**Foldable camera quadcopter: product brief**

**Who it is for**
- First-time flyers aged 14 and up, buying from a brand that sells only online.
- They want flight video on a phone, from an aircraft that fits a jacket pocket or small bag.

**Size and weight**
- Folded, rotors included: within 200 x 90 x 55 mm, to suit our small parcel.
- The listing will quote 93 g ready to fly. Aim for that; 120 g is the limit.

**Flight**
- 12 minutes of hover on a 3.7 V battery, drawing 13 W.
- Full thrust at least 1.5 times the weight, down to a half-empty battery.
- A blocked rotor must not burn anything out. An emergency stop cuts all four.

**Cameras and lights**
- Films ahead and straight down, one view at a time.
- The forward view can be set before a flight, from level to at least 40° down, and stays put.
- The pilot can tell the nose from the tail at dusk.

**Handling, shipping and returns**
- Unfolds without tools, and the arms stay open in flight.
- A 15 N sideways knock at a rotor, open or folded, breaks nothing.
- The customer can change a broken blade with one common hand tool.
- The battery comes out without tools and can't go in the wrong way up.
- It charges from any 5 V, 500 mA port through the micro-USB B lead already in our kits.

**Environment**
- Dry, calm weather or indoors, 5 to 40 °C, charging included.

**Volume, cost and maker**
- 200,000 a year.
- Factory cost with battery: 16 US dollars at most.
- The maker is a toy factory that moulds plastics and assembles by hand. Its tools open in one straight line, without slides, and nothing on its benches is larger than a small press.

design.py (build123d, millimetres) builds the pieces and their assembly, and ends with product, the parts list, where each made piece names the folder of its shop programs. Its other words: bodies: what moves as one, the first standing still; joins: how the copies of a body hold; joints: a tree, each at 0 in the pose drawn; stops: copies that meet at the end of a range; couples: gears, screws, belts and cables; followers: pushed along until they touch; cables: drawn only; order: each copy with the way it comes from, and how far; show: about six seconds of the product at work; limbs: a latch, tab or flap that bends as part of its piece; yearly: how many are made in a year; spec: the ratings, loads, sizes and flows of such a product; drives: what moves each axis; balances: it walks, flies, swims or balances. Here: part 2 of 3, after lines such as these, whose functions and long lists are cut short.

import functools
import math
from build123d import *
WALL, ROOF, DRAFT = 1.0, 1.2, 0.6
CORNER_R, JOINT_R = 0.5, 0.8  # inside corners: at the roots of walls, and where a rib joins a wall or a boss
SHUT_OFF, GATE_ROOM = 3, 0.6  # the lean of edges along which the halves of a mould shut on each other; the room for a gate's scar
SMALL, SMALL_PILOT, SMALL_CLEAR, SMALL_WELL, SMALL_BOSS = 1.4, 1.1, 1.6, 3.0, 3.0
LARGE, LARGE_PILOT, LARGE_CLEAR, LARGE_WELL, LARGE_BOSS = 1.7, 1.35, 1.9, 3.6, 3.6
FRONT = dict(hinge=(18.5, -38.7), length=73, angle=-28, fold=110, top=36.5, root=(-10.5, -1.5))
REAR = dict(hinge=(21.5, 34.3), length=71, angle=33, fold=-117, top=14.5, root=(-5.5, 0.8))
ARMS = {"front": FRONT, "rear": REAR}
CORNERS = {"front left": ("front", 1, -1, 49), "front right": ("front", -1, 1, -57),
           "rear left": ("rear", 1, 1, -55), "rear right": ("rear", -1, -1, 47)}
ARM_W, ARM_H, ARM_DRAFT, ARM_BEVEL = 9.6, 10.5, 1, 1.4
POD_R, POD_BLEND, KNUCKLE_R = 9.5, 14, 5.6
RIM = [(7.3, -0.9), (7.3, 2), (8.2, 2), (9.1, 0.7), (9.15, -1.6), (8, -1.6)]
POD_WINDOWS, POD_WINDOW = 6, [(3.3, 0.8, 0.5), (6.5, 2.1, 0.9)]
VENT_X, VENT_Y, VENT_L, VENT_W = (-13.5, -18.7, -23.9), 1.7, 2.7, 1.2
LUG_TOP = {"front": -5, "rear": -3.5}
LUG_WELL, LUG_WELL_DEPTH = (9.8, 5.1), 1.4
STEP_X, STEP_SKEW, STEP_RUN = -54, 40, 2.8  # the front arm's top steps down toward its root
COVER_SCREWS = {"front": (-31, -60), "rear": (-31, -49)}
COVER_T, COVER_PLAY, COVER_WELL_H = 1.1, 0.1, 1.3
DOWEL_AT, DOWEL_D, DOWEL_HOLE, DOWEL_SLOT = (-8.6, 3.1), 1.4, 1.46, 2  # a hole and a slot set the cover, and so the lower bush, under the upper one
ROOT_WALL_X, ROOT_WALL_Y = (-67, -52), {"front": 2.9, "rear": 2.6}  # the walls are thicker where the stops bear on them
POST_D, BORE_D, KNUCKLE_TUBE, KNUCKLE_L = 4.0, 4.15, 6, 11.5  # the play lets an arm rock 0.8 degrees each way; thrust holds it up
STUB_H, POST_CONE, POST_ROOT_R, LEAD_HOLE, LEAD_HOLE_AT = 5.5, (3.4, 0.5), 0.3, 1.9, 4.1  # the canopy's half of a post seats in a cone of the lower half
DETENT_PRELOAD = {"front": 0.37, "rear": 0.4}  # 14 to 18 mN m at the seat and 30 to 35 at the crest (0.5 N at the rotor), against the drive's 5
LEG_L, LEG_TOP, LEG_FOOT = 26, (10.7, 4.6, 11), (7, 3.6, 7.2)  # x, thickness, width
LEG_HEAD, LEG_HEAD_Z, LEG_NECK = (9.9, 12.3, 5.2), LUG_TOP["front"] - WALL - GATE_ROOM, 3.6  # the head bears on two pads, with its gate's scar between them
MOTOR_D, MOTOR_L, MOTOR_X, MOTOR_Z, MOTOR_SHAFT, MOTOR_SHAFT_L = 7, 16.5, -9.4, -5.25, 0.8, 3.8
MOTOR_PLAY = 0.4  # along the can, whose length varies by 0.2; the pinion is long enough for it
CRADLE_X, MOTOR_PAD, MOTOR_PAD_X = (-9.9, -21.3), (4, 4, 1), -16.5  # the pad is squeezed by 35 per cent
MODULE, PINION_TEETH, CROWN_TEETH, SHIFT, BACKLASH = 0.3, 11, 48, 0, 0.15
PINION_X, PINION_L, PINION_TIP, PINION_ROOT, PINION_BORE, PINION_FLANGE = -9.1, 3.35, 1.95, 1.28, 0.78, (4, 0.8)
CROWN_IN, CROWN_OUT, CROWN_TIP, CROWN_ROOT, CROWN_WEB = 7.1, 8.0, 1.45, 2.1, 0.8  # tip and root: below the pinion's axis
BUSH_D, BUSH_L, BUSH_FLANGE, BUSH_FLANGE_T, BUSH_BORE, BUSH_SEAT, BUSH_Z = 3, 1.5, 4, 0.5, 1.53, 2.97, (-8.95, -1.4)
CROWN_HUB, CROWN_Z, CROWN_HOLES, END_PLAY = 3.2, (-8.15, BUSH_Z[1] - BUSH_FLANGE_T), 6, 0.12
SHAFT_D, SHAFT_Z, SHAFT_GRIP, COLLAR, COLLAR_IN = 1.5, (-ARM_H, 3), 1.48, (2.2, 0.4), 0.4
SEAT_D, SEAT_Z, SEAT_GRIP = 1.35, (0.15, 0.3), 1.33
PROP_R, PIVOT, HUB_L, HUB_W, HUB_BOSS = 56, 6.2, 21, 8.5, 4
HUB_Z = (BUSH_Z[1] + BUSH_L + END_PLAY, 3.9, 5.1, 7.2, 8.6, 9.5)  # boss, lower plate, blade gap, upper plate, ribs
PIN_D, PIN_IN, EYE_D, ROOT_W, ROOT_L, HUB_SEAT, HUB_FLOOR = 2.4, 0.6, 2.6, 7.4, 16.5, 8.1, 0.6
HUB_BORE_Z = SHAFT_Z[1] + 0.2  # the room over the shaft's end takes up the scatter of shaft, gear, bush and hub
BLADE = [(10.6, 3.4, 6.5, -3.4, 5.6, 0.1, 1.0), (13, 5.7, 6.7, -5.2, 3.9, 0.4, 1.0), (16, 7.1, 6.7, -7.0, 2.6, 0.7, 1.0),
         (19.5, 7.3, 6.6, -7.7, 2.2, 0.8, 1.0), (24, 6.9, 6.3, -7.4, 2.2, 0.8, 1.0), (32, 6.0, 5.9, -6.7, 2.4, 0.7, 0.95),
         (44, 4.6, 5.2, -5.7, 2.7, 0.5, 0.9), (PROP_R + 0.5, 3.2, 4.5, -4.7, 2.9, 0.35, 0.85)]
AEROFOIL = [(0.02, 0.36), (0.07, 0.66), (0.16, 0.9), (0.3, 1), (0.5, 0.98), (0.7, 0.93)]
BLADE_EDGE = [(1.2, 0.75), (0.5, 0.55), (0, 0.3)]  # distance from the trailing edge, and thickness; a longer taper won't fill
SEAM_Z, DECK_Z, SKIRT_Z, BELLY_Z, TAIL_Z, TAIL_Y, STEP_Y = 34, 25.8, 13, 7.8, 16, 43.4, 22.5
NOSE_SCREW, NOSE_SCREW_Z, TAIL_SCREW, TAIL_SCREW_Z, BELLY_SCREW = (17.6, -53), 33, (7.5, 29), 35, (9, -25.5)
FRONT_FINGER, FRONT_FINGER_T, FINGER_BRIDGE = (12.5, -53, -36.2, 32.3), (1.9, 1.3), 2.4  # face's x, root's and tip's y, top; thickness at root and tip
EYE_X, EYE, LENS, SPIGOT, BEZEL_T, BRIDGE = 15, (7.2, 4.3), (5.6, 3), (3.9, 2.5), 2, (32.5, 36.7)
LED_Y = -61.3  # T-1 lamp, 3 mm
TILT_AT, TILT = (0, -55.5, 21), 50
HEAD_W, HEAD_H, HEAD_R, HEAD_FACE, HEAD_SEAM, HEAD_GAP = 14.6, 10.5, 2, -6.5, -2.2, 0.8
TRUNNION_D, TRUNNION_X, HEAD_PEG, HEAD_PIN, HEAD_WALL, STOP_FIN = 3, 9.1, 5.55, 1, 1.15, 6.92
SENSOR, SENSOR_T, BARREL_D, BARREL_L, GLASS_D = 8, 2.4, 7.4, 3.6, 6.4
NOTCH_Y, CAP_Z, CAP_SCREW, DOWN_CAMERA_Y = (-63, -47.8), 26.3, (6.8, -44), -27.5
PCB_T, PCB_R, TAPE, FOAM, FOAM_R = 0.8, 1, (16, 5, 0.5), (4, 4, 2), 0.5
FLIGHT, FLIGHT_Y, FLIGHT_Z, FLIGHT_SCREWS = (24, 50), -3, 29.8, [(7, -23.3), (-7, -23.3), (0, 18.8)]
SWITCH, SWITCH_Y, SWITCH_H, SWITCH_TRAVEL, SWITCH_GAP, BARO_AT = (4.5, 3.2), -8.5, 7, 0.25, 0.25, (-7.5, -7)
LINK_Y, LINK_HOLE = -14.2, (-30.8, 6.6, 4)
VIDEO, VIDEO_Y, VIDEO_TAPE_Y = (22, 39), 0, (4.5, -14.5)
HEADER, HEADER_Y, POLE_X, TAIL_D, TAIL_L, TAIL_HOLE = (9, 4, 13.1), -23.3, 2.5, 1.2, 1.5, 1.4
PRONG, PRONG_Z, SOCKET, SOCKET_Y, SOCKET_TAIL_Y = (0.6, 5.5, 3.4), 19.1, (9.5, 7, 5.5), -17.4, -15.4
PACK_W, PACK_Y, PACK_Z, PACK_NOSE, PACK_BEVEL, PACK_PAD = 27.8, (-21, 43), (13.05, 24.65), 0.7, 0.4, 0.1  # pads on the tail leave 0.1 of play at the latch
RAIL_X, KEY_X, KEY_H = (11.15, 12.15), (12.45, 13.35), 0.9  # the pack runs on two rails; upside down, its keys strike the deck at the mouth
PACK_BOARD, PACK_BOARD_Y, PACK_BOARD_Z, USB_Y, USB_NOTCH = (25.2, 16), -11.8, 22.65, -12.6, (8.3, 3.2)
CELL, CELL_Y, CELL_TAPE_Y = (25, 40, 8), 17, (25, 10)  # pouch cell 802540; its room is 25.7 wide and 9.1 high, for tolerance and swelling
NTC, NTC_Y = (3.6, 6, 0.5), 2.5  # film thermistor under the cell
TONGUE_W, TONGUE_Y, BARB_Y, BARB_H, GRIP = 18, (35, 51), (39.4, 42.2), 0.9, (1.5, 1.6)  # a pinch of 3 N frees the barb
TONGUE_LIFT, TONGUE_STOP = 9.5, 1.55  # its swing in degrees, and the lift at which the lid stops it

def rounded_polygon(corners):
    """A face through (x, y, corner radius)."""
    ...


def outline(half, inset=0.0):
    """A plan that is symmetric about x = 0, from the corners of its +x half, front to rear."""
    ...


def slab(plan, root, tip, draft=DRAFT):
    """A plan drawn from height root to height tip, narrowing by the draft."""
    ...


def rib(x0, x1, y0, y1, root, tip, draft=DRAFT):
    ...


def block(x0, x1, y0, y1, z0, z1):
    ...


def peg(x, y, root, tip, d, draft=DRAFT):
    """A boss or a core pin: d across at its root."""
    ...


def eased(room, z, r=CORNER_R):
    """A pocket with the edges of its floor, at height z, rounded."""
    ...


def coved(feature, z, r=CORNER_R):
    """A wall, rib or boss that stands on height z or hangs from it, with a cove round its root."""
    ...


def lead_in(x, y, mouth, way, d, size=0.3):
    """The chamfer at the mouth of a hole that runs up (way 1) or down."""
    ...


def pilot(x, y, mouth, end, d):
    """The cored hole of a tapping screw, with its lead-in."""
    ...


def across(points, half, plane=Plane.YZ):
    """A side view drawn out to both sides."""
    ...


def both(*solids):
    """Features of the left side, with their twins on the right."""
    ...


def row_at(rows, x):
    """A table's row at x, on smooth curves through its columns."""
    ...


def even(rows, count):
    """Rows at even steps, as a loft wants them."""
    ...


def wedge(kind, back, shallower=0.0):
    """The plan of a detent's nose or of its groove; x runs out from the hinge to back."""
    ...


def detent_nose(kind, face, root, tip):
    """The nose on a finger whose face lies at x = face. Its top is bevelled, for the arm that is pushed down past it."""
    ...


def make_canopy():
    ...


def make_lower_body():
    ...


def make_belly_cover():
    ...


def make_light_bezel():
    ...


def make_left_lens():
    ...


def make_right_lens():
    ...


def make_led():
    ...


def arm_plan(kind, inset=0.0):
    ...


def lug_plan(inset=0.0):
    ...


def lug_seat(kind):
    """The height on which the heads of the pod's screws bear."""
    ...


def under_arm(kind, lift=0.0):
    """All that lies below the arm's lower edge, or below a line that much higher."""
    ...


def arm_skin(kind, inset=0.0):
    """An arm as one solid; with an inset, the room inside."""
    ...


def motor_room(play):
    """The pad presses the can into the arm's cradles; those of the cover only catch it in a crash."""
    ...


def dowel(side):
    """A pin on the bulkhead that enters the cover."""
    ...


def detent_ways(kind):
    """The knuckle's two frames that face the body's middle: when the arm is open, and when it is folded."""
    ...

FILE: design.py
@functools.cache
def left_arm(kind):
    length, (bottom, top), lid = ARMS[kind]["length"], ARMS[kind]["root"], -ARM_H + COVER_T
    seat, well, back, joint = lid + COVER_WELL_H, lug_seat(kind), MOTOR_X - MOTOR_L - MOTOR_PLAY, bottom + STUB_H
    slot = PINION_FLANGE[0] / 2 + 0.35
    with BuildPart() as arm:
        add(arm_skin(kind))
        with BuildSketch(Plane.XZ):
            Polygon(*RIM, align=None)
        revolve(axis=Axis.Z)
        add(arm_skin(kind, WALL), mode=Mode.SUBTRACT)
        # bush boss, the motor's bulkhead, cradles and bevelled end stop, dowels, knuckle tube and screw bosses
        inner = [peg(0, 0, -0.5, BUSH_Z[1], BUSH_SEAT + 1.8), rib(MOTOR_X - 0.05, MOTOR_X + 0.95, -8, 8, -0.5, lid),
                 *[rib(x - 0.55, x + 0.55, -8, 8, -0.5, MOTOR_Z) for x in CRADLE_X],
                 across([(back - 1.1, -0.5), (back, -0.5), (back - 0.03, -3), (back - 0.45, -3.5), (back - 1.06, -3.5)], 8, Plane.XZ),
                 *[dowel(s) for s in (1, -1)],
                 peg(-length, 0, bottom, 2, KNUCKLE_TUBE, -DRAFT), *[way * rib(2.5, KNUCKLE_R, -1.5, 1.5, bottom, 2, -DRAFT) for way in detent_ways(kind)],
                 *[peg(x, 0, seat, 0, SMALL_BOSS, -DRAFT) for x in COVER_SCREWS[kind]],
                 *[peg(LUG_WELL[0], s * LUG_WELL[1], well - 0.9, LUG_TOP[kind] - 0.5, SMALL_WELL + 1.6, -DRAFT) for s in (1, -1)]]
        if kind == "front":
            inner.append(rib(LEG_HEAD[0] - 1.3, LEG_HEAD[0] - 0.1, -3.3, 3.3, LUG_TOP[kind] - 0.5, lid + 0.1))
            inner += [rib(LEG_HEAD[0] - 0.5, LEG_HEAD[1] + 0.5, *sorted((s * 1.6, s * 3.2)), LUG_TOP[kind] - 0.5, LEG_HEAD_Z) for s in (1, -1)]
        inner += [rib(*ROOT_WALL_X, *sorted((s * ROOT_WALL_Y[kind], s * ARM_W)), lid + 0.1 if kind == "front" else -ARM_H, 1, -DRAFT) for s in (1, -1)]
        for feature in inner:
            add((feature & arm_skin(kind, WALL / 2)).solids())
        add(under_arm(kind), mode=Mode.SUBTRACT)
        add(peg(-length, 0, bottom + KNUCKLE_L, top - 0.5, KNUCKLE_TUBE - 0.05, -DRAFT))
        add([motor_room(0.02), rib(MOTOR_X - 0.1, MOTOR_X + 1.1, -slot, slot, lid, MOTOR_Z + slot), peg(0, 0, BUSH_Z[1], 1, BUSH_SEAT, 0), lead_in(0, 0, BUSH_Z[1], 1, BUSH_SEAT, 0.15),
             peg(-length + LEAD_HOLE_AT, 0, top - 1.5, top + 1, LEAD_HOLE, 0),
             *[way * slab(wedge(kind, KNUCKLE_R + 0.5, DETENT_PRELOAD[kind]), bottom - 0.1, 2, -DRAFT) for way in detent_ways(kind)]], mode=Mode.SUBTRACT)
        for end, way in ((bottom, 1), (bottom + KNUCKLE_L, -1)):
            add(peg(-length, 0, end, joint, BORE_D) + lead_in(-length, 0, end, way, BORE_D, 0.4), mode=Mode.SUBTRACT)
        for x in COVER_SCREWS[kind]:
            add(pilot(x, 0, seat, (top if x < STEP_X else 0) - 1.1 * WALL, SMALL_PILOT), mode=Mode.SUBTRACT)
        for s in (1, -1):
            add([peg(LUG_WELL[0], s * LUG_WELL[1], LUG_TOP[kind], well, SMALL_WELL), peg(LUG_WELL[0], s * LUG_WELL[1], well, well - 1, SMALL_CLEAR, 0)], mode=Mode.SUBTRACT)
        # vents over the motor, and windows between the pod's spokes
        with BuildSketch(Plane.XY.offset(-1.7)):
            with Locations(*[(x, s * VENT_Y) for x in VENT_X for s in (1, -1)]):
                RectangleRounded(VENT_L, VENT_W, 0.4)
        extrude(amount=2, mode=Mode.SUBTRACT)
        window = rounded_polygon([(x, -y, r) for x, y, r in POD_WINDOW] + POD_WINDOW[::-1])
        add([Rot(0, 0, 360 * (k + 0.5) / POD_WINDOWS) * slab(window, -WALL, 0, 0) for k in range(POD_WINDOWS)], mode=Mode.SUBTRACT)
    return arm.part


def right_arm(kind):
    with BuildPart() as arm:
        add(left_arm(kind))
        mirror(about=Plane.XZ, mode=Mode.REPLACE)
    return arm.part


def make_front_left_arm():
    return left_arm("front")


def make_front_right_arm():
    return right_arm("front")


def make_rear_left_arm():
    return left_arm("rear")


def make_rear_right_arm():
    return right_arm("rear")


def cover_well(x, grow=0.0):
    """The well of a screw's head."""
    return peg(x, 0, -ARM_H, -ARM_H + COVER_WELL_H + grow, SMALL_WELL + 2 * grow, 0)


def arm_cover(kind):
    length, lid, inset = ARMS[kind]["length"], -ARM_H + COVER_T, WALL + COVER_PLAY
    with BuildPart() as cover:
        add([slab(plan, -ARM_H, 0, ARM_DRAFT) for plan in (arm_plan(kind, inset), lug_plan(inset))])
        add(under_arm(kind, COVER_T), mode=Mode.INTERSECT)
        add([under_arm(kind), block(-100, -length + 5, -10, 10, -12, 0)], mode=Mode.SUBTRACT)
        add([peg(0, 0, lid, BUSH_Z[0], BUSH_SEAT + 1.8), *[rib(x - 0.6, x + 0.6, -3.3, 3.3, lid, -7.9) for x in (CRADLE_X[0] - 0.3, CRADLE_X[1])]])
        add([motor_room(0.15), peg(0, 0, BUSH_Z[0], -ARM_H, BUSH_SEAT, 0), lead_in(0, 0, BUSH_Z[0], -1, BUSH_SEAT, 0.15)], mode=Mode.SUBTRACT)
        for x in COVER_SCREWS[kind]:
            add(peg(x, 0, lid, lid + COVER_WELL_H, SMALL_WELL + 1.8))
            add([cover_well(x), peg(x, 0, -ARM_H, lid + COVER_WELL_H, SMALL_CLEAR, 0)], mode=Mode.SUBTRACT)
        for s in (1, -1):
            add(peg(LUG_WELL[0], s * LUG_WELL[1], lid, lug_seat(kind) - 0.9, SMALL_BOSS))
            add(peg(LUG_WELL[0], s * LUG_WELL[1], -ARM_H, lug_seat(kind), SMALL_PILOT, 0), mode=Mode.SUBTRACT)
        if kind == "front":
            add(block(LEG_HEAD[0] - 0.05, 20, -LEG_NECK / 2 - 0.05, LEG_NECK / 2 + 0.05, -ARM_H, lid), mode=Mode.SUBTRACT)
        else:
            add([block(-100, ROOT_WALL_X[1] + 0.2, *sorted((s * (ROOT_WALL_Y[kind] - 0.2), s * ARM_W)), -12, 0) for s in (1, -1)], mode=Mode.SUBTRACT)
        with BuildSketch(Plane.XY.offset(-ARM_H)):
            with Locations(*[(x, s * VENT_Y) for x in (VENT_X[0] + 0.8, VENT_X[2]) for s in (1, -1)]):
                RectangleRounded(VENT_L, VENT_W, 0.4)
            # one dowel finds a hole; the other a slot that points at it, and takes up the scatter of their distance
            with Locations(DOWEL_AT):
                Circle(DOWEL_HOLE / 2)
            with Locations((DOWEL_AT[0], -DOWEL_AT[1])):
                SlotOverall(DOWEL_SLOT, DOWEL_HOLE, rotation=90)
        extrude(amount=COVER_T, mode=Mode.SUBTRACT)
    return cover.part


def make_front_arm_cover():
    return arm_cover("front")


def make_rear_arm_cover():
    return arm_cover("rear")


def leg_x(z):
    """Where the leg's middle lies at that height."""
    return LEG_TOP[0] + (LEG_FOOT[0] - LEG_TOP[0]) * (-ARM_H - z) / LEG_L


def make_leg():
    top, foot = -ARM_H, -ARM_H - LEG_L
    with BuildPart() as leg:
        for z, (x, thick, wide) in ((top, LEG_TOP), (foot, LEG_FOOT)):
            with BuildSketch(Plane.XY.offset(z)):
                with Locations((x, 0)):
                    RectangleRounded(thick, wide, thick * 0.4)
        loft(ruled=True)
        fillet(leg.edges().group_by(Axis.Z)[0], 0.7)
        # a flute down the outer face, and one down the inner
        for side in (1, -1):
            for z, thick, wide in ((top - 1, LEG_TOP[1], 4.4), (foot + 2, LEG_FOOT[1], 2.4)):
                with BuildSketch(Plane.XY.offset(z)):
                    with Locations((leg_x(z) + side * (thick / 2 + 0.3), 0)):
                        Trapezoid(wide, 2.8, 70, rotation=90 * side)
            loft(ruled=True, mode=Mode.SUBTRACT)
        # neck and head, which the arm's cover traps
        x0, x1, wide = LEG_HEAD
        add([block(x0, x1, -LEG_NECK / 2, LEG_NECK / 2, top, top + COVER_T), block(x0, x1, -wide / 2, wide / 2, top + COVER_T, LEG_HEAD_Z)])
    return leg.part


# ======== rotor drive
def make_motor_can():
    with BuildPart() as can:
        add(peg(0, 0, 0, -MOTOR_L, MOTOR_D, 0))
        chamfer(can.edges().filter_by(GeomType.CIRCLE), 0.3)
        add(peg(0, 0, 0, -MOTOR_L + 2, MOTOR_SHAFT + 0.06, 0), mode=Mode.SUBTRACT)
    return can.part


def make_motor_shaft():
    with BuildPart() as shaft:
        add(peg(0, 0, -MOTOR_L + 2.05, MOTOR_SHAFT_L, MOTOR_SHAFT, 0))
    return shaft.part


def pinion_half_angle(r):
    """Half the angle that a pinion tooth takes at radius r: a 20 degree involute, radial below its base circle."""
    pressure = math.radians(20)
    base = MODULE * PINION_TEETH / 2 * math.cos(pressure)
    involute = lambda a: math.tan(a) - a
    return (math.pi / 2 + 2 * SHIFT * math.tan(pressure)) / PINION_TEETH + involute(pressure) - involute(math.acos(min(base / r, 1)))


def make_pinion():
    base = MODULE * PINION_TEETH / 2 * math.cos(math.radians(20))
    radii = [base + (PINION_TIP - base) * f for f in (0, 0.3, 0.65, 1)]
    polar = lambda r, a: (r * math.cos(a), r * math.sin(a))
    with BuildPart() as pinion:
        with BuildSketch():
            with BuildLine():
                for k in range(PINION_TEETH):
                    mid, pitch, foot = 2 * math.pi * k / PINION_TEETH, 2 * math.pi / PINION_TEETH, pinion_half_angle(base)
                    up, down = ([polar(r, mid + s * pinion_half_angle(r)) for r in radii] for s in (-1, 1))
                    Line(polar(PINION_ROOT, mid - foot), up[0])
                    Spline(*up)
                    ThreePointArc(up[-1], polar(PINION_TIP, mid), down[-1])
                    Spline(*down)
                    Line(down[0], polar(PINION_ROOT, mid + foot))
                    ThreePointArc(polar(PINION_ROOT, mid + foot), polar(PINION_ROOT, mid + pitch / 2), polar(PINION_ROOT, mid + pitch - foot))
            make_face()
        extrude(amount=PINION_L)
        # a plain flange, clear of the crown gear, takes the gate
        add(peg(0, 0, 0, PINION_FLANGE[1], PINION_FLANGE[0], 0))
        add([peg(0, 0, 0, PINION_L, PINION_BORE, 0), lead_in(0, 0, 0, 1, MOTOR_SHAFT, 0.1)], mode=Mode.SUBTRACT)
    return pinion.part


def crown_section(r):
    """A crown tooth at radius r: the rack that the pinion rolls on there."""
    rolling = r * PINION_TEETH / CROWN_TEETH
    slope = math.tan(math.acos(MODULE * PINION_TEETH / 2 * math.cos(math.radians(20)) / rolling))
    half = math.pi * r / CROWN_TEETH - rolling * pinion_half_angle(rolling) - BACKLASH / 2
    corner = lambda depth, s: (r, s * (half + (depth - rolling) * slope), MOTOR_Z - depth)
    return Face(Wire.make_polygon([corner(CROWN_TIP, 1), corner(CROWN_TIP, -1), corner(CROWN_ROOT + 0.02, -1), corner(CROWN_ROOT + 0.02, 1)]))


def make_crown_gear():
    web = MOTOR_Z - CROWN_ROOT
    tooth = Solid.make_loft([crown_section(r).outer_wire() for r in (CROWN_IN, CROWN_OUT - 0.1)], ruled=True)
    with BuildPart() as gear:
        with BuildSketch(Plane.XY.offset(web)):
            Circle(CROWN_OUT)
            with PolarLocations(4.6, CROWN_HOLES):
                Circle(1.3, mode=Mode.SUBTRACT)
        extrude(amount=-CROWN_WEB)
        add(peg(0, 0, web, CROWN_Z[1], CROWN_HUB))
        with PolarLocations(0, CROWN_TEETH, start_angle=180 / CROWN_TEETH):
            add(tooth)
        add([peg(0, 0, *CROWN_Z, SHAFT_GRIP, 0), peg(0, 0, CROWN_Z[0], CROWN_Z[0] + COLLAR_IN, COLLAR[0] + 0.15, 0),
             lead_in(0, 0, CROWN_Z[0] + COLLAR_IN, 1, SHAFT_GRIP, 0.15)], mode=Mode.SUBTRACT)
    return gear.part


def shaft_profile():
    """Radius and height, from the foot past the collar to the hub's seat."""
    (foot, end), r, seat, point, top = SHAFT_Z, SHAFT_D / 2, SEAT_D / 2, 0.2, CROWN_Z[0] + COLLAR_IN
    return [(0, foot), (r - point, foot), (r, foot + point), (r, top - COLLAR[1]), (COLLAR[0] / 2, top - COLLAR[1]), (COLLAR[0] / 2, top), (r, top),
            (r, SEAT_Z[0]), (seat, SEAT_Z[1]), (seat, end - point), (seat - point, end), (0, end)]


def make_rotor_shaft():
    with BuildPart() as shaft:
        with BuildSketch(Plane.XZ):
            Polygon(*shaft_profile(), align=None)
        revolve(axis=Axis.Z)
    return shaft.part


def make_bush():
    with BuildPart() as bush:
        add([peg(0, 0, 0, BUSH_L, BUSH_D, 0), peg(0, 0, 0, -BUSH_FLANGE_T, BUSH_FLANGE, 0)])
        add(peg(0, 0, -BUSH_FLANGE_T, BUSH_L, BUSH_BORE, 0), mode=Mode.SUBTRACT)
    return bush.part


# ======== propeller
def make_lower_hub():
    boss, under, over, upper = HUB_Z[:4]
    with BuildPart() as hub:
        with BuildSketch(Plane.XY.offset(under)):
            SlotOverall(HUB_L, HUB_W)
        extrude(amount=over - under)
        chamfer(hub.edges().group_by(Axis.Z)[0], 0.3)
        add([peg(0, 0, under, boss, HUB_BOSS), peg(0, 0, over, upper, HUB_BOSS), *[peg(x, 0, over, upper + PIN_IN, PIN_D) for x in (PIVOT, -PIVOT)]])
        add([peg(0, 0, boss, HUB_BORE_Z, SEAT_GRIP, 0), lead_in(0, 0, boss, 1, SEAT_GRIP), peg(0, 0, HUB_BORE_Z + HUB_FLOOR, upper, SMALL_PILOT, 0)], mode=Mode.SUBTRACT)
    return hub.part


def make_upper_hub():
    under, floor, top = HUB_Z[3:]
    with BuildPart() as hub:
        with BuildSketch(Plane.XY.offset(under)):
            SlotOverall(HUB_L, HUB_W)
        extrude(amount=top - under, taper=2)
        # pockets between the rim, the ring and the ribs
        with BuildSketch(Plane.XY.offset(floor)):
            SlotOverall(HUB_L - 1.8, HUB_W - 1.8)
            Circle(SMALL_WELL / 2 + 0.8, mode=Mode.SUBTRACT)
            Rectangle(HUB_L, 0.8, mode=Mode.SUBTRACT)
            with GridLocations(PIVOT, 1, 3, 1):
                Rectangle(0.8, HUB_W, mode=Mode.SUBTRACT)
        extrude(amount=top - floor, mode=Mode.SUBTRACT)
        add([peg(0, 0, top, HUB_SEAT, SMALL_WELL), peg(0, 0, under, top, SMALL_CLEAR, 0), *[peg(x, 0, under, under + PIN_IN + 0.1, PIN_D + 0.15, 0) for x in (PIVOT, -PIVOT)]], mode=Mode.SUBTRACT)
    return hub.part


def camber_line(row, shares):
    """Points of a blade section's mean line, from the leading edge; x runs from the pivot."""
    r, y0, z0, y1, z1, camber, _ = row
    return [Vector(r - PIVOT, y0 + (y1 - y0) * s, z0 + (z1 - z0) * s + 4 * camber * s * (1 - s)) for s in shares]


def blade_section(row):
    chord = math.dist(row[1:3], row[3:5])
    shares, thick = zip(*[(s, t * row[6]) for s, t in AEROFOIL], *[(1 - back / chord, t) for back, t in BLADE_EDGE])
    line, ahead = camber_line(row, shares), camber_line(row, [s - 0.01 for s in shares])
    top, under = ([p + Vector(1, 0, 0).cross(q - p).normalized() * (s * t / 2) for p, q, t in zip(line, ahead, thick)] for s in (1, -1))
    steps = [-math.sqrt(s) for s in shares[::-1]] + [0] + [math.sqrt(s) for s in shares]
    return Wire([Edge.make_spline(top[::-1] + camber_line(row, [0]) + under, parameters=steps), Edge.make_line(under[-1], top[-1])])


@functools.cache
def make_anticlockwise_blade():
    under, over = HUB_Z[2] + 0.1, HUB_Z[3] - 0.1
    tip, mid = BLADE[-1], (under + over) / 2
    with BuildPart() as blade:
        add(Solid.make_loft([blade_section(row) for row in even(BLADE, 18)]))
        # the tip is cut square, with round corners
        plan = [(0, -12, 0), (38, -12, 0), (38, -6.8, 0), (PROP_R - PIVOT - 0.3, tip[3] + 0.15, 1.2), (PROP_R - PIVOT, tip[1] - 0.15, 1.5), (38, 5.2, 0), (38, 12, 0), (0, 12, 0)]
        add(slab(rounded_polygon(plan), 0, 9, 0), mode=Mode.INTERSECT)
        with BuildPart() as root:
            with BuildSketch(Plane.XY.offset(under)):
                with Locations(((ROOT_L - PIVOT - ROOT_W / 2) / 2, 0)):
                    SlotOverall(ROOT_L - PIVOT + ROOT_W / 2, ROOT_W)
            pad = extrude(amount=over - under)
            fillet(root.edges().group_by(Axis.Z)[-1], 0.4)
        # the root's pad runs down into the blade's back
        heel = [Wire.make_polygon([*(line := camber_line(row_at(BLADE, r), (0.3, 0.5, 0.75, 1))), (r - PIVOT, line[-1].Y, mid), (r - PIVOT, line[0].Y, mid + 1)]) for r in (10.7, 12, 14, 17)]
        add((Solid.make_loft(heel, ruled=True) & Solid.extrude(pad.faces().sort_by(Axis.Z)[0], (0, 0, -4))).solids())
        add(peg(0, 0, under, over, EYE_D, 0), mode=Mode.SUBTRACT)
    return blade.part


def make_clockwise_blade():
    with BuildPart() as blade:
        add(make_anticlockwise_blade())
        mirror(about=Plane.XZ, mode=Mode.REPLACE)
    return blade.part


# ======== cameras; the head's origin lies on its tilt axis
def along_y(x, root, tip, d, draft=0):
    """A boss or a hole that lies along the line of sight."""
    return Rot(-90, 0, 0) * peg(x, 0, root, tip, d, draft)


def make_camera_front():
    with BuildPart() as front:
        with BuildSketch(Plane.XZ.offset(-HEAD_SEAM)):
            RectangleRounded(HEAD_W, HEAD_H, HEAD_R)
        extrude(amount=HEAD_SEAM - HEAD_FACE, taper=DRAFT)
        fillet(front.edges().group_by(Axis.Y)[0], 0.4)
        with BuildSketch(Plane.XZ.offset(-HEAD_FACE)):
            RectangleRounded(HEAD_W - 1.9, HEAD_H - 1.9, HEAD_R - 0.9)
        extrude(amount=-0.4, mode=Mode.SUBTRACT)
        with BuildSketch(Plane.XZ.offset(-HEAD_SEAM)):
            RectangleRounded(HEAD_W - 2 * WALL, HEAD_H - 2 * WALL, HEAD_R - WALL)
        extrude(amount=HEAD_SEAM - HEAD_FACE - 1.4, taper=DRAFT, mode=Mode.SUBTRACT)
        add([along_y(x, HEAD_FACE + 1, HEAD_SEAM, 3, DRAFT) for x in (HEAD_PEG, -HEAD_PEG)])
        add([along_y(0, HEAD_FACE, HEAD_SEAM, BARREL_D + 0.1), *[along_y(x, HEAD_SEAM - 2.6, HEAD_SEAM, HEAD_PIN + 0.1) for x in (HEAD_PEG, -HEAD_PEG)]], mode=Mode.SUBTRACT)
    return front.part


def head_back(inset=0.0):
    with BuildPart() as back:
        with BuildSketch(Plane.XZ.offset(-HEAD_SEAM)):
            RectangleRounded(HEAD_W - 2 * inset, HEAD_H - 2 * inset, HEAD_R - inset)
        extrude(amount=-10, taper=DRAFT)
        with BuildSketch(Plane.YZ):
            with Locations((-5, 0)):
                SlotCenterToCenter(10, HEAD_H - 2 * inset + 0.02)
        extrude(amount=HEAD_W, both=True, mode=Mode.INTERSECT)
    return back.solid()


def ribbon_slit():
    """The ribbon is slipped edgewise through it into its slot, as its end is too wide to thread."""
    return Rot(-90, 0, 0) * rib(2, 3.2, 1.5, 6, HEAD_SEAM, 6)


def make_camera_back():
    with BuildPart() as back:
        add(head_back())
        add(Solid.make_cylinder(TRUNNION_D / 2, 2 * TRUNNION_X, Plane((-TRUNNION_X, 0, 0), z_dir=(1, 0, 0))))
        add(both(across([(3, 0), (STOP_FIN, 0), (STOP_FIN, -1), (3, -2)], 0.55, Plane.YZ.offset(4.6))))
        add(head_back(HEAD_WALL), mode=Mode.SUBTRACT)
        for feature in [*[along_y(x, HEAD_SEAM, 6, 2.2, -DRAFT) for x in (HEAD_PEG, -HEAD_PEG)], Rot(-90, 0, 0) * rib(-0.65, 0.65, -5, 0, HEAD_FACE + 0.1 + BARREL_L + SENSOR_T, 6, -DRAFT)]:
            add((feature & head_back(WALL / 2)).solids())
        add([along_y(x, HEAD_SEAM - 2.2, HEAD_SEAM, HEAD_PIN) for x in (HEAD_PEG, -HEAD_PEG)])
        add([block(-3.2, 3.2, 2, 6, -2, -1), ribbon_slit()], mode=Mode.SUBTRACT)
    return back.part


def make_camera_cap():
    (_, y, z), half, (sx, sy) = TILT_AT, HEAD_W / 2 + HEAD_GAP, CAP_SCREW
    (face, root, tip, top), (root_t, tip_t) = FRONT_FINGER, FRONT_FINGER_T
    with BuildPart() as cap:
        plan = [(half - 0.25, y + HEAD_FACE + 0.6, 1), (half - 0.25, y - 1.5, 0), (half + ROOF, y - 1.5, 0), (half + ROOF, y + 3, 0), (half + 0.6, y + 4, 0), (half + 0.6, sy + 2.2, 2)]
        add(slab(outline(plan), CAP_Z, CAP_Z + WALL, 0))
        add(both(rib(half, half + ROOF, y - 1.5, y + 1.5, CAP_Z, z + TRUNNION_D / 2 + 0.1)))
        # the front arms' detents: two tapered fingers on one bridge, so that their forces cancel
        add(slab(outline([(face, root - FINGER_BRIDGE, 1.2), (face, tip, 0.4), (face - tip_t, tip, 0.4), (face - root_t, root, 0.9)]), CAP_Z, top))
        add(both(detent_nose("front", face, CAP_Z, top)))
        # two ribs cross the bridge; all three run into each other and into the plate with a radius
        with BuildPart(mode=Mode.PRIVATE) as frame:
            add(rib(-face, face, root - FINGER_BRIDGE, root, CAP_Z, top))
            add(both(rib(sx - 3.2, sx - 2, y - 3, sy + 1.6, CAP_Z, CAP_Z + WALL + 3)))
            fillet([e for e in frame.edges() if abs((e % 0).Z) > 0.9 and abs(e.center().X) < sx and y - 1 < e.center().Y < root + 1], JOINT_R)
        add((coved(frame.solid(), CAP_Z + WALL) & slab(outline(plan), CAP_Z, top, 0)).solids())
        add(both(peg(sx, sy, CAP_Z, CAP_Z + WALL, SMALL_CLEAR, 0)), mode=Mode.SUBTRACT)
    return cap.part


def make_camera_module():
    """The lens looks along -z from z = 0."""
    with BuildPart() as module:
        add([peg(0, 0, 0, BARREL_L, BARREL_D, 0), block(-SENSOR / 2, SENSOR / 2, -SENSOR / 2, SENSOR / 2, BARREL_L, BARREL_L + SENSOR_T)])
        add(peg(0, 0, 0, 1.2, GLASS_D, 0), mode=Mode.SUBTRACT)
    return module.part

def make_camera_glass():
    with BuildPart() as glass:
        with BuildSketch(Plane.XZ):
            with BuildLine():
                Polyline((0, 0), (0, 1.2), (GLASS_D / 2, 1.2), (GLASS_D / 2, 0.7))
                RadiusArc((GLASS_D / 2, 0.7), (0, 0), 7.7)
            make_face()
        revolve(axis=Axis.Z)
    return glass.part


def make_o_ring():
    with BuildPart() as ring:
        Torus(2, 0.5)
    return ring.part


# ======== boards, connectors and battery
def bare_board(size, holes=()):
    with BuildPart() as board:
        with BuildSketch():
            RectangleRounded(*size, PCB_R)
            for x, y, d in holes:
                with Locations((x, y)):
                    Circle(d / 2, mode=Mode.SUBTRACT)
        extrude(amount=PCB_T)
    return board.part


def make_flight_board():
    return bare_board(FLIGHT, [(x, y - FLIGHT_Y, SMALL_CLEAR) for x, y in FLIGHT_SCREWS] + [(s * POLE_X, HEADER_Y - FLIGHT_Y, TAIL_HOLE) for s in (1, -1)])


def make_video_board():
    return bare_board(VIDEO)


def make_pack_board():
    return bare_board(PACK_BOARD, [(s * POLE_X, SOCKET_TAIL_Y - PACK_BOARD_Y, TAIL_HOLE) for s in (1, -1)])


def make_switch_case():
    with BuildPart() as case:
        add(block(-SWITCH[0] / 2, SWITCH[0] / 2, -SWITCH[0] / 2, SWITCH[0] / 2, 0, SWITCH[1]))
        add([peg(0, 0, 1.5, SWITCH[1], 2.6, 0), peg(0, 0, 1.5, SWITCH[1] - 0.5, 3.4, 0)], mode=Mode.SUBTRACT)
    return case.part


def make_switch_button():
    with BuildPart() as button:
        add([peg(0, 0, 1.5 + SWITCH_TRAVEL, SWITCH_H, 2.5, 0), peg(0, 0, 1.5 + SWITCH_TRAVEL, SWITCH[1] - 0.5, 3.3, 0)])
    return button.part


def make_video_socket():
    with BuildPart() as socket:
        Box(5, 2.9, 4.25, align=(Align.CENTER, Align.CENTER, Align.MIN))
        add([block(-2, 2, -0.8, 1.1, 1.2, 5), block(-0.4, 0.4, -1.15, 0, 1.2, 5)], mode=Mode.SUBTRACT)
    return socket.part


def make_video_plug():
    with BuildPart() as plug:
        add([block(-2, 2, -0.8, 1.1, 1.2, 4.25), block(-0.4, 0.4, -1.15, 0, 1.2, 4.25), block(-2.5, 2.5, -1.15, 1.1, 4.25, 5.6)])
    return plug.part


def make_barometer():
    with BuildPart() as chip:
        Box(2, 2.5, 1, align=(Align.CENTER, Align.CENTER, Align.MIN))
    return chip.part


def foam_pad(size):
    with BuildPart() as pad:
        with BuildSketch():
            RectangleRounded(*size[:2], FOAM_R)
        extrude(amount=size[2])
    return pad.part


def make_barometer_foam():
    return foam_pad(FOAM)


def make_motor_pad():
    return foam_pad(MOTOR_PAD)


def make_foam_tape():
    return foam_pad(TAPE)


def make_battery_header():
    """The origin lies on the board's underside, between the tails; the blades point to +y."""
    (wide, long, high), (thick, reach, tall) = HEADER, PRONG
    with BuildPart() as header:
        add(block(-wide / 2, wide / 2, -long / 2, long / 2, -high, 0))
        chamfer(header.edges().group_by(Axis.Z)[0], 0.4)
        with BuildPart(mode=Mode.PRIVATE) as prong:
            add(block(POLE_X - thick / 2, POLE_X + thick / 2, long / 2, long / 2 + reach, PRONG_Z - FLIGHT_Z - tall / 2, PRONG_Z - FLIGHT_Z + tall / 2))
            chamfer(prong.edges().group_by(Axis.Y)[-1], 0.2)
        add(both(prong.solid(), peg(POLE_X, 0, 0, TAIL_L, TAIL_D, 0)))
    return header.part


def make_battery_socket():
    """The origin lies on the board's face, over the housing's middle. The sprung forks in its slots are drawn as they sit on the blades."""
    (wide, long, high), (thick, reach, tall), mid = SOCKET, PRONG, PRONG_Z - PACK_BOARD_Z + PCB_T
    slot = [(0.9, 0), (0.5, 0.7), (0.5, 1.4), (thick / 2 + 0.02, 2), (thick / 2 + 0.02, 3), (0.5, 3.6), (0.5, reach + 0.2)]
    with BuildPart() as socket:
        add([block(-wide / 2, wide / 2, -long / 2, long / 2, -high, 0), *both(peg(POLE_X, SOCKET_TAIL_Y - SOCKET_Y, 0, TAIL_L, TAIL_D, 0))])
        with BuildSketch(Plane.XY.offset(mid)):
            with Locations((POLE_X, -long / 2), (-POLE_X, -long / 2)):
                Polygon(*slot, *[(-x, y) for x, y in slot[::-1]], align=None)
        extrude(amount=tall / 2 + 0.5, both=True, mode=Mode.SUBTRACT)
    return socket.part


def pack_plan(inset=0.0, tail=PACK_Y[1]):
    return outline([(PACK_W / 2, PACK_Y[0], 1.2), (PACK_W / 2, tail, 0)], inset)


def pack_notches():
    """The openings in the tray's walls for a micro-USB B plug and for the battery socket."""
    rim, face, half, usb = PACK_Z[1] - WALL, PACK_BOARD_Z - PCB_T, SOCKET[0] / 2 + 0.1, USB_NOTCH[0] / 2
    return [rib(12.4, 15, USB_Y - usb, USB_Y + usb, face - USB_NOTCH[1], rim, -SHUT_OFF), rib(-half, half, PACK_Y[0] - 1, PACK_Y[0] + 1.5, face - SOCKET[2] - 0.1, rim, -SHUT_OFF)]


def make_battery_tray():
    bottom, rim, half, edge, face = PACK_Z[0], PACK_Z[1] - WALL, TONGUE_W / 2, PACK_BOARD_Y + PACK_BOARD[1] / 2, PACK_BOARD_Z - PCB_T
    nose, end, behind, floor = PACK_Y[0], TONGUE_Y[1], SOCKET_Y + SOCKET[1] / 2 + 0.05, bottom + WALL
    with BuildPart() as tray:
        add(slab(pack_plan(), rim, bottom))
        add(eased(slab(outline([(PACK_W / 2 - WALL, nose + WALL, 0.8), (PACK_W / 2 - WALL, end, 0)]), rim, floor), floor), mode=Mode.SUBTRACT)
        # bevelled nose, and the two keys
        add(across([(nose, bottom), (nose + PACK_NOSE, bottom), (nose, bottom + PACK_NOSE)], PACK_W), mode=Mode.SUBTRACT)
        key = [(nose + PACK_NOSE + 0.1, bottom), (nose + PACK_NOSE + 0.15, bottom - KEY_H + 0.3), (nose + PACK_NOSE + 0.5, bottom - KEY_H), (PACK_Y[1] - 0.5, bottom - KEY_H), (PACK_Y[1] - 0.4, bottom)]
        add(both(across(key, (KEY_X[1] - KEY_X[0]) / 2, Plane.YZ.offset(sum(KEY_X) / 2))))
        # latch tongue with its barb and thumb lip
        add(both(slab(rounded_polygon([(half, TONGUE_Y[0], 0.45), (half + 1, TONGUE_Y[0], 0.45), (half + 1, end, 0), (half, end, 0)]), bottom, bottom + WALL, 0)), mode=Mode.SUBTRACT)
        add(across([(BARB_Y[0], bottom), (BARB_Y[1] - 0.3, bottom - BARB_H), (BARB_Y[1], bottom - BARB_H), (BARB_Y[1], bottom), (end - GRIP[0], bottom),
                    (end - GRIP[0] + 0.1, bottom - GRIP[1]), (end - 0.4, bottom - GRIP[1]), (end, bottom), (end, bottom + WALL), (BARB_Y[0], bottom + WALL)], half))
        # seats of the board, and the rib that backs the socket
        seats = both(rib(8, 9.1, nose + 0.8, nose + 1.9, floor, face), rib(5, PACK_W / 2 - 0.8, edge - 0.6, edge + 0.6, floor, face))
        add([coved(feature, floor) for feature in (*seats, rib(-3, 3, behind, behind + 1.1, floor, face - 3))])
        add(pack_notches(), mode=Mode.SUBTRACT)
    return tray.part


def make_battery_lid():
    (bottom, top), (nose, tail), end, half = PACK_Z, PACK_Y, TONGUE_Y[1], PACK_W / 2
    rim, face, edge = top - WALL, PACK_BOARD_Z - PCB_T, PACK_BOARD_Y + PACK_BOARD[1] / 2
    with BuildPart() as lid:
        add(slab(pack_plan(), rim, top, 0))
        add([rib(-half, half, tail, tail + 1.3, top, bottom), block(-half, half, tail - 1, tail + 0.5, rim, top)])
        # bevelled nose; the long edges are bevelled too, clear of the bay's round corners
        add(across([(nose, top), (nose + PACK_NOSE, top), (nose, top - PACK_BEVEL)], PACK_W), mode=Mode.SUBTRACT)
        add(both(across([(half, top), (half - PACK_BEVEL, top), (half, top - PACK_BEVEL)], 60, Plane.XZ)), mode=Mode.SUBTRACT)
        # the ledge that a finger pinches against the tongue, and the pads under the deck
        add(across([(tail + 0.5, top), (end - GRIP[0], top), (end - GRIP[0] + 0.1, top + 1), (end - 0.4, top + 1), (end, top), (end - 0.1, top - 1.5), (tail + 0.5, top - 1.8)], TONGUE_W / 2))
        add(both(across([(tail - 7, top), (tail - 4, top + PACK_PAD), (tail, top + PACK_PAD), (tail + 0.3, top)], 1, Plane.YZ.offset(sum(RAIL_X) / 2))))
        # lips that locate it in the tray and hold the board down, and tabs that close the notches over the sockets
        add([*both(block(half - WALL - 1, half - WALL - 0.05, 37.8, 42, rim - 1.5, rim), block(half - WALL - 1, half - WALL - 0.05, nose + 1.8, edge, PACK_BOARD_Z, rim)),
             block(-SOCKET[0] / 2 - 0.25, SOCKET[0] / 2 + 0.25, nose + 0.05, nose + WALL + 0.1, face + 0.1, rim),
             block(half - WALL - 0.1, half - 0.1, USB_Y - USB_NOTCH[0] / 2, USB_Y + USB_NOTCH[0] / 2, face + 0.1, rim)])
        add(rib(-TONGUE_W / 2 - 0.4, TONGUE_W / 2 + 0.4, tail - 1, tail + 3, bottom, bottom + WALL + TONGUE_STOP), mode=Mode.SUBTRACT)
        with BuildSketch(Plane.XY.offset(top)):
            with Locations((0, CELL_Y)), GridLocations(7, 9, 3, 4):
                SlotOverall(4, 1.4, rotation=90)
        extrude(amount=-WALL, mode=Mode.SUBTRACT)
    return lid.part


def make_cell():
    with BuildPart() as cell:
        Box(*CELL, align=(Align.CENTER, Align.CENTER, Align.MIN))
        fillet(cell.edges(), 2)
    return cell.part


def make_thermistor():
    with BuildPart() as film:
        Box(*NTC, align=(Align.CENTER, Align.CENTER, Align.MIN))
    return film.part


def tapping_screw(d, length, head, height):
    with BuildPart() as screw:
        with BuildSketch(Plane.XZ):
            Polygon((0, -length), (0.15, -length), (d / 2, 0.8 * d - length), (d / 2, 0), (head / 2, 0), (head / 2, 0.58 * height), (0.35 * head, height), (0, height), align=None)
        revolve(axis=Axis.Z)
        with BuildSketch(Plane.XY.offset(height)):
            Rectangle(0.55 * head, 0.25 * d)
            Rectangle(0.25 * d, 0.55 * head)
        extrude(amount=-0.55 * height, mode=Mode.SUBTRACT)
    return screw.part


def make_short_screw():
    return tapping_screw(SMALL, 4, 2.7, 1.16)


def make_cover_screw():
    return tapping_screw(SMALL, 5, 2.7, 1.16)


def make_body_screw():
    return tapping_screw(LARGE, 5, 3.2, 1.41)


def make_hinge_screw():
    return tapping_screw(LARGE, 12, 3.2, 1.41)


# ======== places
def arm_place(corner):
    kind, side, *_ = CORNERS[corner]
    arm = ARMS[kind]
    return Location((side * arm["hinge"][0], arm["hinge"][1], arm["top"]), (0, 0, 90 + side * (arm["angle"] - 90))) * Pos(arm["length"], 0, 0)


def hub_place(corner):
    return Location(arm_place(corner).position, (0, 0, CORNERS[corner][3]))


def blade_place(corner, k):
    return hub_place(corner) * Rot(0, 0, 180 * k) * Pos(PIVOT, 0, 0)


def upward(x, y, z):
    """A screw that is driven from below."""
    return Location((x, y, z), (180, 0, 0))


if __name__ == "__main__":
    here, head, sides = Location(), Pos(*TILT_AT), (1, -1)
    arms = [arm_place(c) for c in CORNERS]
    front_arms, rear_arms = arms[:2], arms[2:]
    motor_at, pinion_at = Location((MOTOR_X, 0, MOTOR_Z), (0, 90, 0)), Location((PINION_X, 0, MOTOR_Z), (0, 90, 0))
    cameras = [head * Location((0, HEAD_FACE + 0.1, 0), (-90, 0, 0)), Pos(0, DOWN_CAMERA_Y, BELLY_Z + 0.2)]
    board_top, pack_floor = FLIGHT_Z + PCB_T, PACK_Z[0] + WALL
    front_cover, rear_cover, leg, bush = make_front_arm_cover(), make_rear_arm_cover(), make_leg(), make_bush()
    can, spindle, pinion, crown, shaft = make_motor_can(), make_motor_shaft(), make_pinion(), make_crown_gear(), make_rotor_shaft()
    motor_pad = make_motor_pad()
    lower_hub, upper_hub, cw_blade, ccw_blade = make_lower_hub(), make_upper_hub(), make_clockwise_blade(), make_anticlockwise_blade()
    led, module, glass, o_ring, tape = make_led(), make_camera_module(), make_camera_glass(), make_o_ring(), make_foam_tape()
    short_screw, cover_screw, body_screw, hinge_screw = make_short_screw(), make_cover_screw(), make_body_screw(), make_hinge_screw()
    assembly = Compound(children=[
        here * make_lower_body(),  # Lower body-1
        here * make_canopy(),  # Canopy-1
        here * make_belly_cover(),  # Belly cover-1
        here * make_light_bezel(),  # Light bezel-1
        here * make_left_lens(),  # Left lens-1
        here * make_right_lens(),  # Right lens-1
        *[Location((s * EYE_X, LED_Y + 1, SEAM_Z), (90, 0, 0)) * led for s in sides],  # LED
        arms[0] * make_front_left_arm(),  # Front left arm-1
        arms[1] * make_front_right_arm(),  # Front right arm-1
        arms[2] * make_rear_left_arm(),  # Rear left arm-1
        arms[3] * make_rear_right_arm(),  # Rear right arm-1
        *[a * front_cover for a in front_arms],  # Front arm cover
        *[a * rear_cover for a in rear_arms],  # Rear arm cover
        *[a * leg for a in front_arms],  # Leg
        *[a * Pos(0, 0, BUSH_Z[1]) * bush for a in arms],  # Bush
        *[a * upward(0, 0, BUSH_Z[0]) * bush for a in arms],  # Bush
        *[a * motor_at * can for a in arms],  # Motor can
        *[a * motor_at * spindle for a in arms],  # Motor shaft
        *[a * Pos(MOTOR_PAD_X, 0, COVER_T - ARM_H) * motor_pad for a in arms],  # Motor pad
        *[a * pinion_at * pinion for a in arms],  # Pinion
        *[a * crown for a in arms],  # Crown gear
        *[a * shaft for a in arms],  # Rotor shaft
        *[hub_place(c) * lower_hub for c in CORNERS],  # Lower hub
        *[hub_place(c) * upper_hub for c in CORNERS],  # Upper hub
        *[blade_place(c, k) * cw_blade for c in CORNERS for k in (0, 1) if CORNERS[c][2] < 0],  # Clockwise blade
        *[blade_place(c, k) * ccw_blade for c in CORNERS for k in (0, 1) if CORNERS[c][2] > 0],  # Anticlockwise blade
        *[a * Pos(0, 0, HUB_SEAT) * short_screw for a in arms],  # Hub screw
        *[a * upward(x, 0, COVER_WELL_H - ARM_H) * cover_screw for a, (kind, *_) in zip(arms, CORNERS.values()) for x in COVER_SCREWS[kind]],  # Cover screw
        *[a * Pos(LUG_WELL[0], s * LUG_WELL[1], lug_seat(kind)) * short_screw for a, (kind, *_) in zip(arms, CORNERS.values()) for s in sides],  # Pod screw
        head * make_camera_front(),  # Camera front-1
        head * make_camera_back(),  # Camera back-1
        *[at * module for at in cameras],  # Camera module
        *[at * glass for at in cameras],  # Camera lens
        *[head * Location((s * (HEAD_W + HEAD_GAP) / 2, 0, 0), (0, 90, 0)) * o_ring for s in sides],  # O-ring
        here * make_camera_cap(),  # Camera cap-1
        *[Pos(s * CAP_SCREW[0], CAP_SCREW[1], CAP_Z + WALL) * short_screw for s in sides],  # Cap screw
        Pos(0, FLIGHT_Y, FLIGHT_Z) * make_flight_board(),  # Flight board-1
        *[Pos(*at, board_top) * short_screw for at in FLIGHT_SCREWS],  # Board screw
        Pos(0, SWITCH_Y, board_top) * make_switch_case(),  # Switch case-1
        Pos(0, SWITCH_Y, board_top) * make_switch_button(),  # Switch button-1
        Pos(0, FLIGHT_Y + LINK_Y, board_top) * make_video_socket(),  # Video socket-1
        Pos(0, FLIGHT_Y + LINK_Y, board_top) * make_video_plug(),  # Video plug-1
        Pos(*BARO_AT, board_top) * make_barometer(),  # Barometer-1
        Pos(*BARO_AT, board_top + 1) * make_barometer_foam(),  # Barometer foam-1
        Pos(0, HEADER_Y, FLIGHT_Z) * make_battery_header(),  # Battery header-1
        Pos(0, VIDEO_Y, BELLY_Z + WALL + TAPE[2]) * make_video_board(),  # Video board-1
        *[Pos(0, y, BELLY_Z + WALL) * tape for y in VIDEO_TAPE_Y],  # Foam tape
        *[Pos(0, y, pack_floor) * tape for y in CELL_TAPE_Y],  # Foam tape
        here * make_battery_tray(),  # Battery tray-1
        here * make_battery_lid(),  # Battery lid-1
        Pos(0, CELL_Y, pack_floor + TAPE[2]) * make_cell(),  # Cell-1
        Pos(0, NTC_Y, pack_floor) * make_thermistor(),  # Thermistor-1
        Location((0, PACK_BOARD_Y, PACK_BOARD_Z), (0, 180, 0)) * make_pack_board(),  # Pack board-1
        Pos(0, SOCKET_Y, PACK_BOARD_Z - PCB_T) * make_battery_socket(),  # Battery socket-1
        *[upward(s * x, y, z - WALL) * body_screw for (x, y), z in ((NOSE_SCREW, NOSE_SCREW_Z), (TAIL_SCREW, TAIL_SCREW_Z), (BELLY_SCREW, SKIRT_Z)) for s in sides],  # Body screw
        *[upward(s * arm["hinge"][0], arm["hinge"][1], z) * hinge_screw for arm, z in ((FRONT, DECK_Z - WALL), (REAR, BELLY_Z)) for s in sides],  # Hinge screw
    ])


# ======== the product
GREY, DARK, BLADE_GREY = "#6b6e72 plastic", "#4a4d52 plastic", "#777a80 plastic"


def made(name, material, finish, **more):
    return {name: {"folder": name.lower().replace(" ", "_"), "material": material, "finish": finish, **more}}


def copies(name, *numbers):
    return [f"{name}-{n}" for n in numbers]


def point(place, x=0, y=0, z=0):
    return [round(v, 3) for v in (place * Pos(x, y, z)).position]


def outward(corner):
    return [round(v, 5) for v in arm_place(corner).x_axis.direction]


pieces = {
    **made("Lower body", "ABS", DARK), **made("Canopy", "ABS", GREY), **made("Belly cover", "ABS", DARK), **made("Light bezel", "ABS", "#505358 plastic"),
    **made("Left lens", "PC", "clear"), **made("Right lens", "PC", "clear"),
    **made("Front left arm", "ABS", DARK), **made("Front right arm", "ABS", DARK), **made("Rear left arm", "ABS", DARK), **made("Rear right arm", "ABS", DARK),
    **made("Front arm cover", "ABS", DARK), **made("Rear arm cover", "ABS", DARK), **made("Leg", "ABS", DARK),
    **made("Pinion", "acetal (POM)", "white plastic"), **made("Crown gear", "acetal (POM)", "black plastic"),
    **made("Rotor shaft", "stainless steel 304", "stainless steel"),
    **made("Lower hub", "ABS", DARK), **made("Upper hub", "ABS", DARK), **made("Clockwise blade", "PP", BLADE_GREY), **made("Anticlockwise blade", "PP", BLADE_GREY),
    **made("Camera front", "ABS", DARK), **made("Camera back", "ABS", DARK), **made("Camera cap", "ABS", DARK),
    **made("Flight board", "FR4", "green"), **made("Video board", "FR4", "green"), **made("Pack board", "FR4", "green"),
    **made("Barometer foam", "foam", "black foam"), **made("Foam tape", "foam", "white foam"),
    **made("Motor pad", "foam", "white foam"),
    **made("Battery tray", "ABS", DARK), **made("Battery lid", "ABS", DARK),
    "LED": {"bought": "LED 3", "finish": "white"},
    "Motor can": {"bought": "coreless DC motor 716, 3.7 V 60000 rpm, 0.49 ohm, knurled shaft", "finish": "nickel", "material": "steel", "grams": 2.85},
    "Motor shaft": {"bought": "coreless DC motor 716, 3.7 V 60000 rpm, 0.49 ohm, knurled shaft", "finish": "steel", "material": "steel", "grams": 0.07},
    "Camera module": {"bought": "camera module OV3660 1080p 8 x 8 with 24 way DVP ribbon", "finish": "black plastic", "material": "plastic", "grams": 0.5},
    "Camera lens": {"bought": "camera module OV3660 1080p 8 x 8 with 24 way DVP ribbon", "finish": "#2c4a44 plastic", "material": "glass", "grams": 0.07},
    "Bush": {"bought": "flanged bush 3 x 2 for a 1.5 shaft, oiled sintered bronze", "finish": "bronze", "material": "bronze", "grams": 0.09},
    "O-ring": {"bought": "ORING 3x1"},
    "Switch case": {"bought": "tactile switch 4.5 x 4.5 x 7, 12 V 50 mA", "finish": "black plastic", "material": "plastic", "grams": 0.1},
    "Switch button": {"bought": "tactile switch 4.5 x 4.5 x 7, 12 V 50 mA", "finish": "black plastic", "material": "plastic", "grams": 0.04},
    **{name: {"bought": "connector JST SH 3 way, 1 A", "finish": "white plastic", "material": "plastic", "grams": 0.05} for name in ("Video socket", "Video plug")},
    "Barometer": {"bought": "pressure sensor BMP280, 3 V", "finish": "steel", "material": "steel", "grams": 0.01},
    "Battery header": {"bought": "blade battery connector, header, 2 way 5 mm pitch, 12 A, gold plated", "finish": "black plastic", "material": "plastic", "grams": 0.7},
    "Battery socket": {"bought": "blade battery connector, socket, 2 way 5 mm pitch, 12 A, gold plated", "finish": "black plastic", "material": "plastic", "grams": 0.5},
    "Thermistor": {"bought": "film thermistor NTC 10k B3435 with leads", "finish": "#c8821e plastic", "material": "plastic", "grams": 0.03},
    # the cell's protection switch is on the pack board
    "Cell": {"bought": "lithium polymer cell 802540, 3.7 V 800 mAh 15C", "finish": "aluminium", "material": "aluminium", "grams": 16},
    **{name: {"bought": f"TAPPING {size}", "finish": "blackened steel"} for name, size in (
        ("Hub screw", "1.4x4"), ("Pod screw", "1.4x4"), ("Cap screw", "1.4x4"), ("Board screw", "1.4x4"), ("Cover screw", "1.4x5"), ("Body screw", "1.7x5"), ("Hinge screw", "1.7x12"))},
}

bodies = {"frame": ["Lower body-1"]}
joins, joints, stops, couples, drives, followers, limbs, cables, arm_groups, propellers = ([] for _ in range(10))
UP, DOWN, FORWARD, BACK = [0, 0, 1], [0, 0, -1], [0, -1, 0], [0, 1, 0]
GEARING = CROWN_TEETH / PINION_TEETH


def in_line(corner):
    """The turn that lays a rotor along its arm for folding, in front a little outward."""
    kind, side, sense, hub = CORNERS[corner]
    return sense * ((side * (ARMS[kind]["angle"] - 90 + 3 * (kind == "front")) - hub) % 180 - 90)


def folded(corner):
    return {f"{corner} rotor": in_line(corner), f"{corner} fold": abs(ARMS[CORNERS[corner][0]]["fold"])}


def put(names, way=None, travel=20):
    return {"put": [names] if isinstance(names, str) else names, **({"from": way, "travel": travel} if way else {})}


def lead(d, colour, *through):
    return {"d": d, "finish": f"{colour} plastic", "through": [list(stop) for stop in through]}
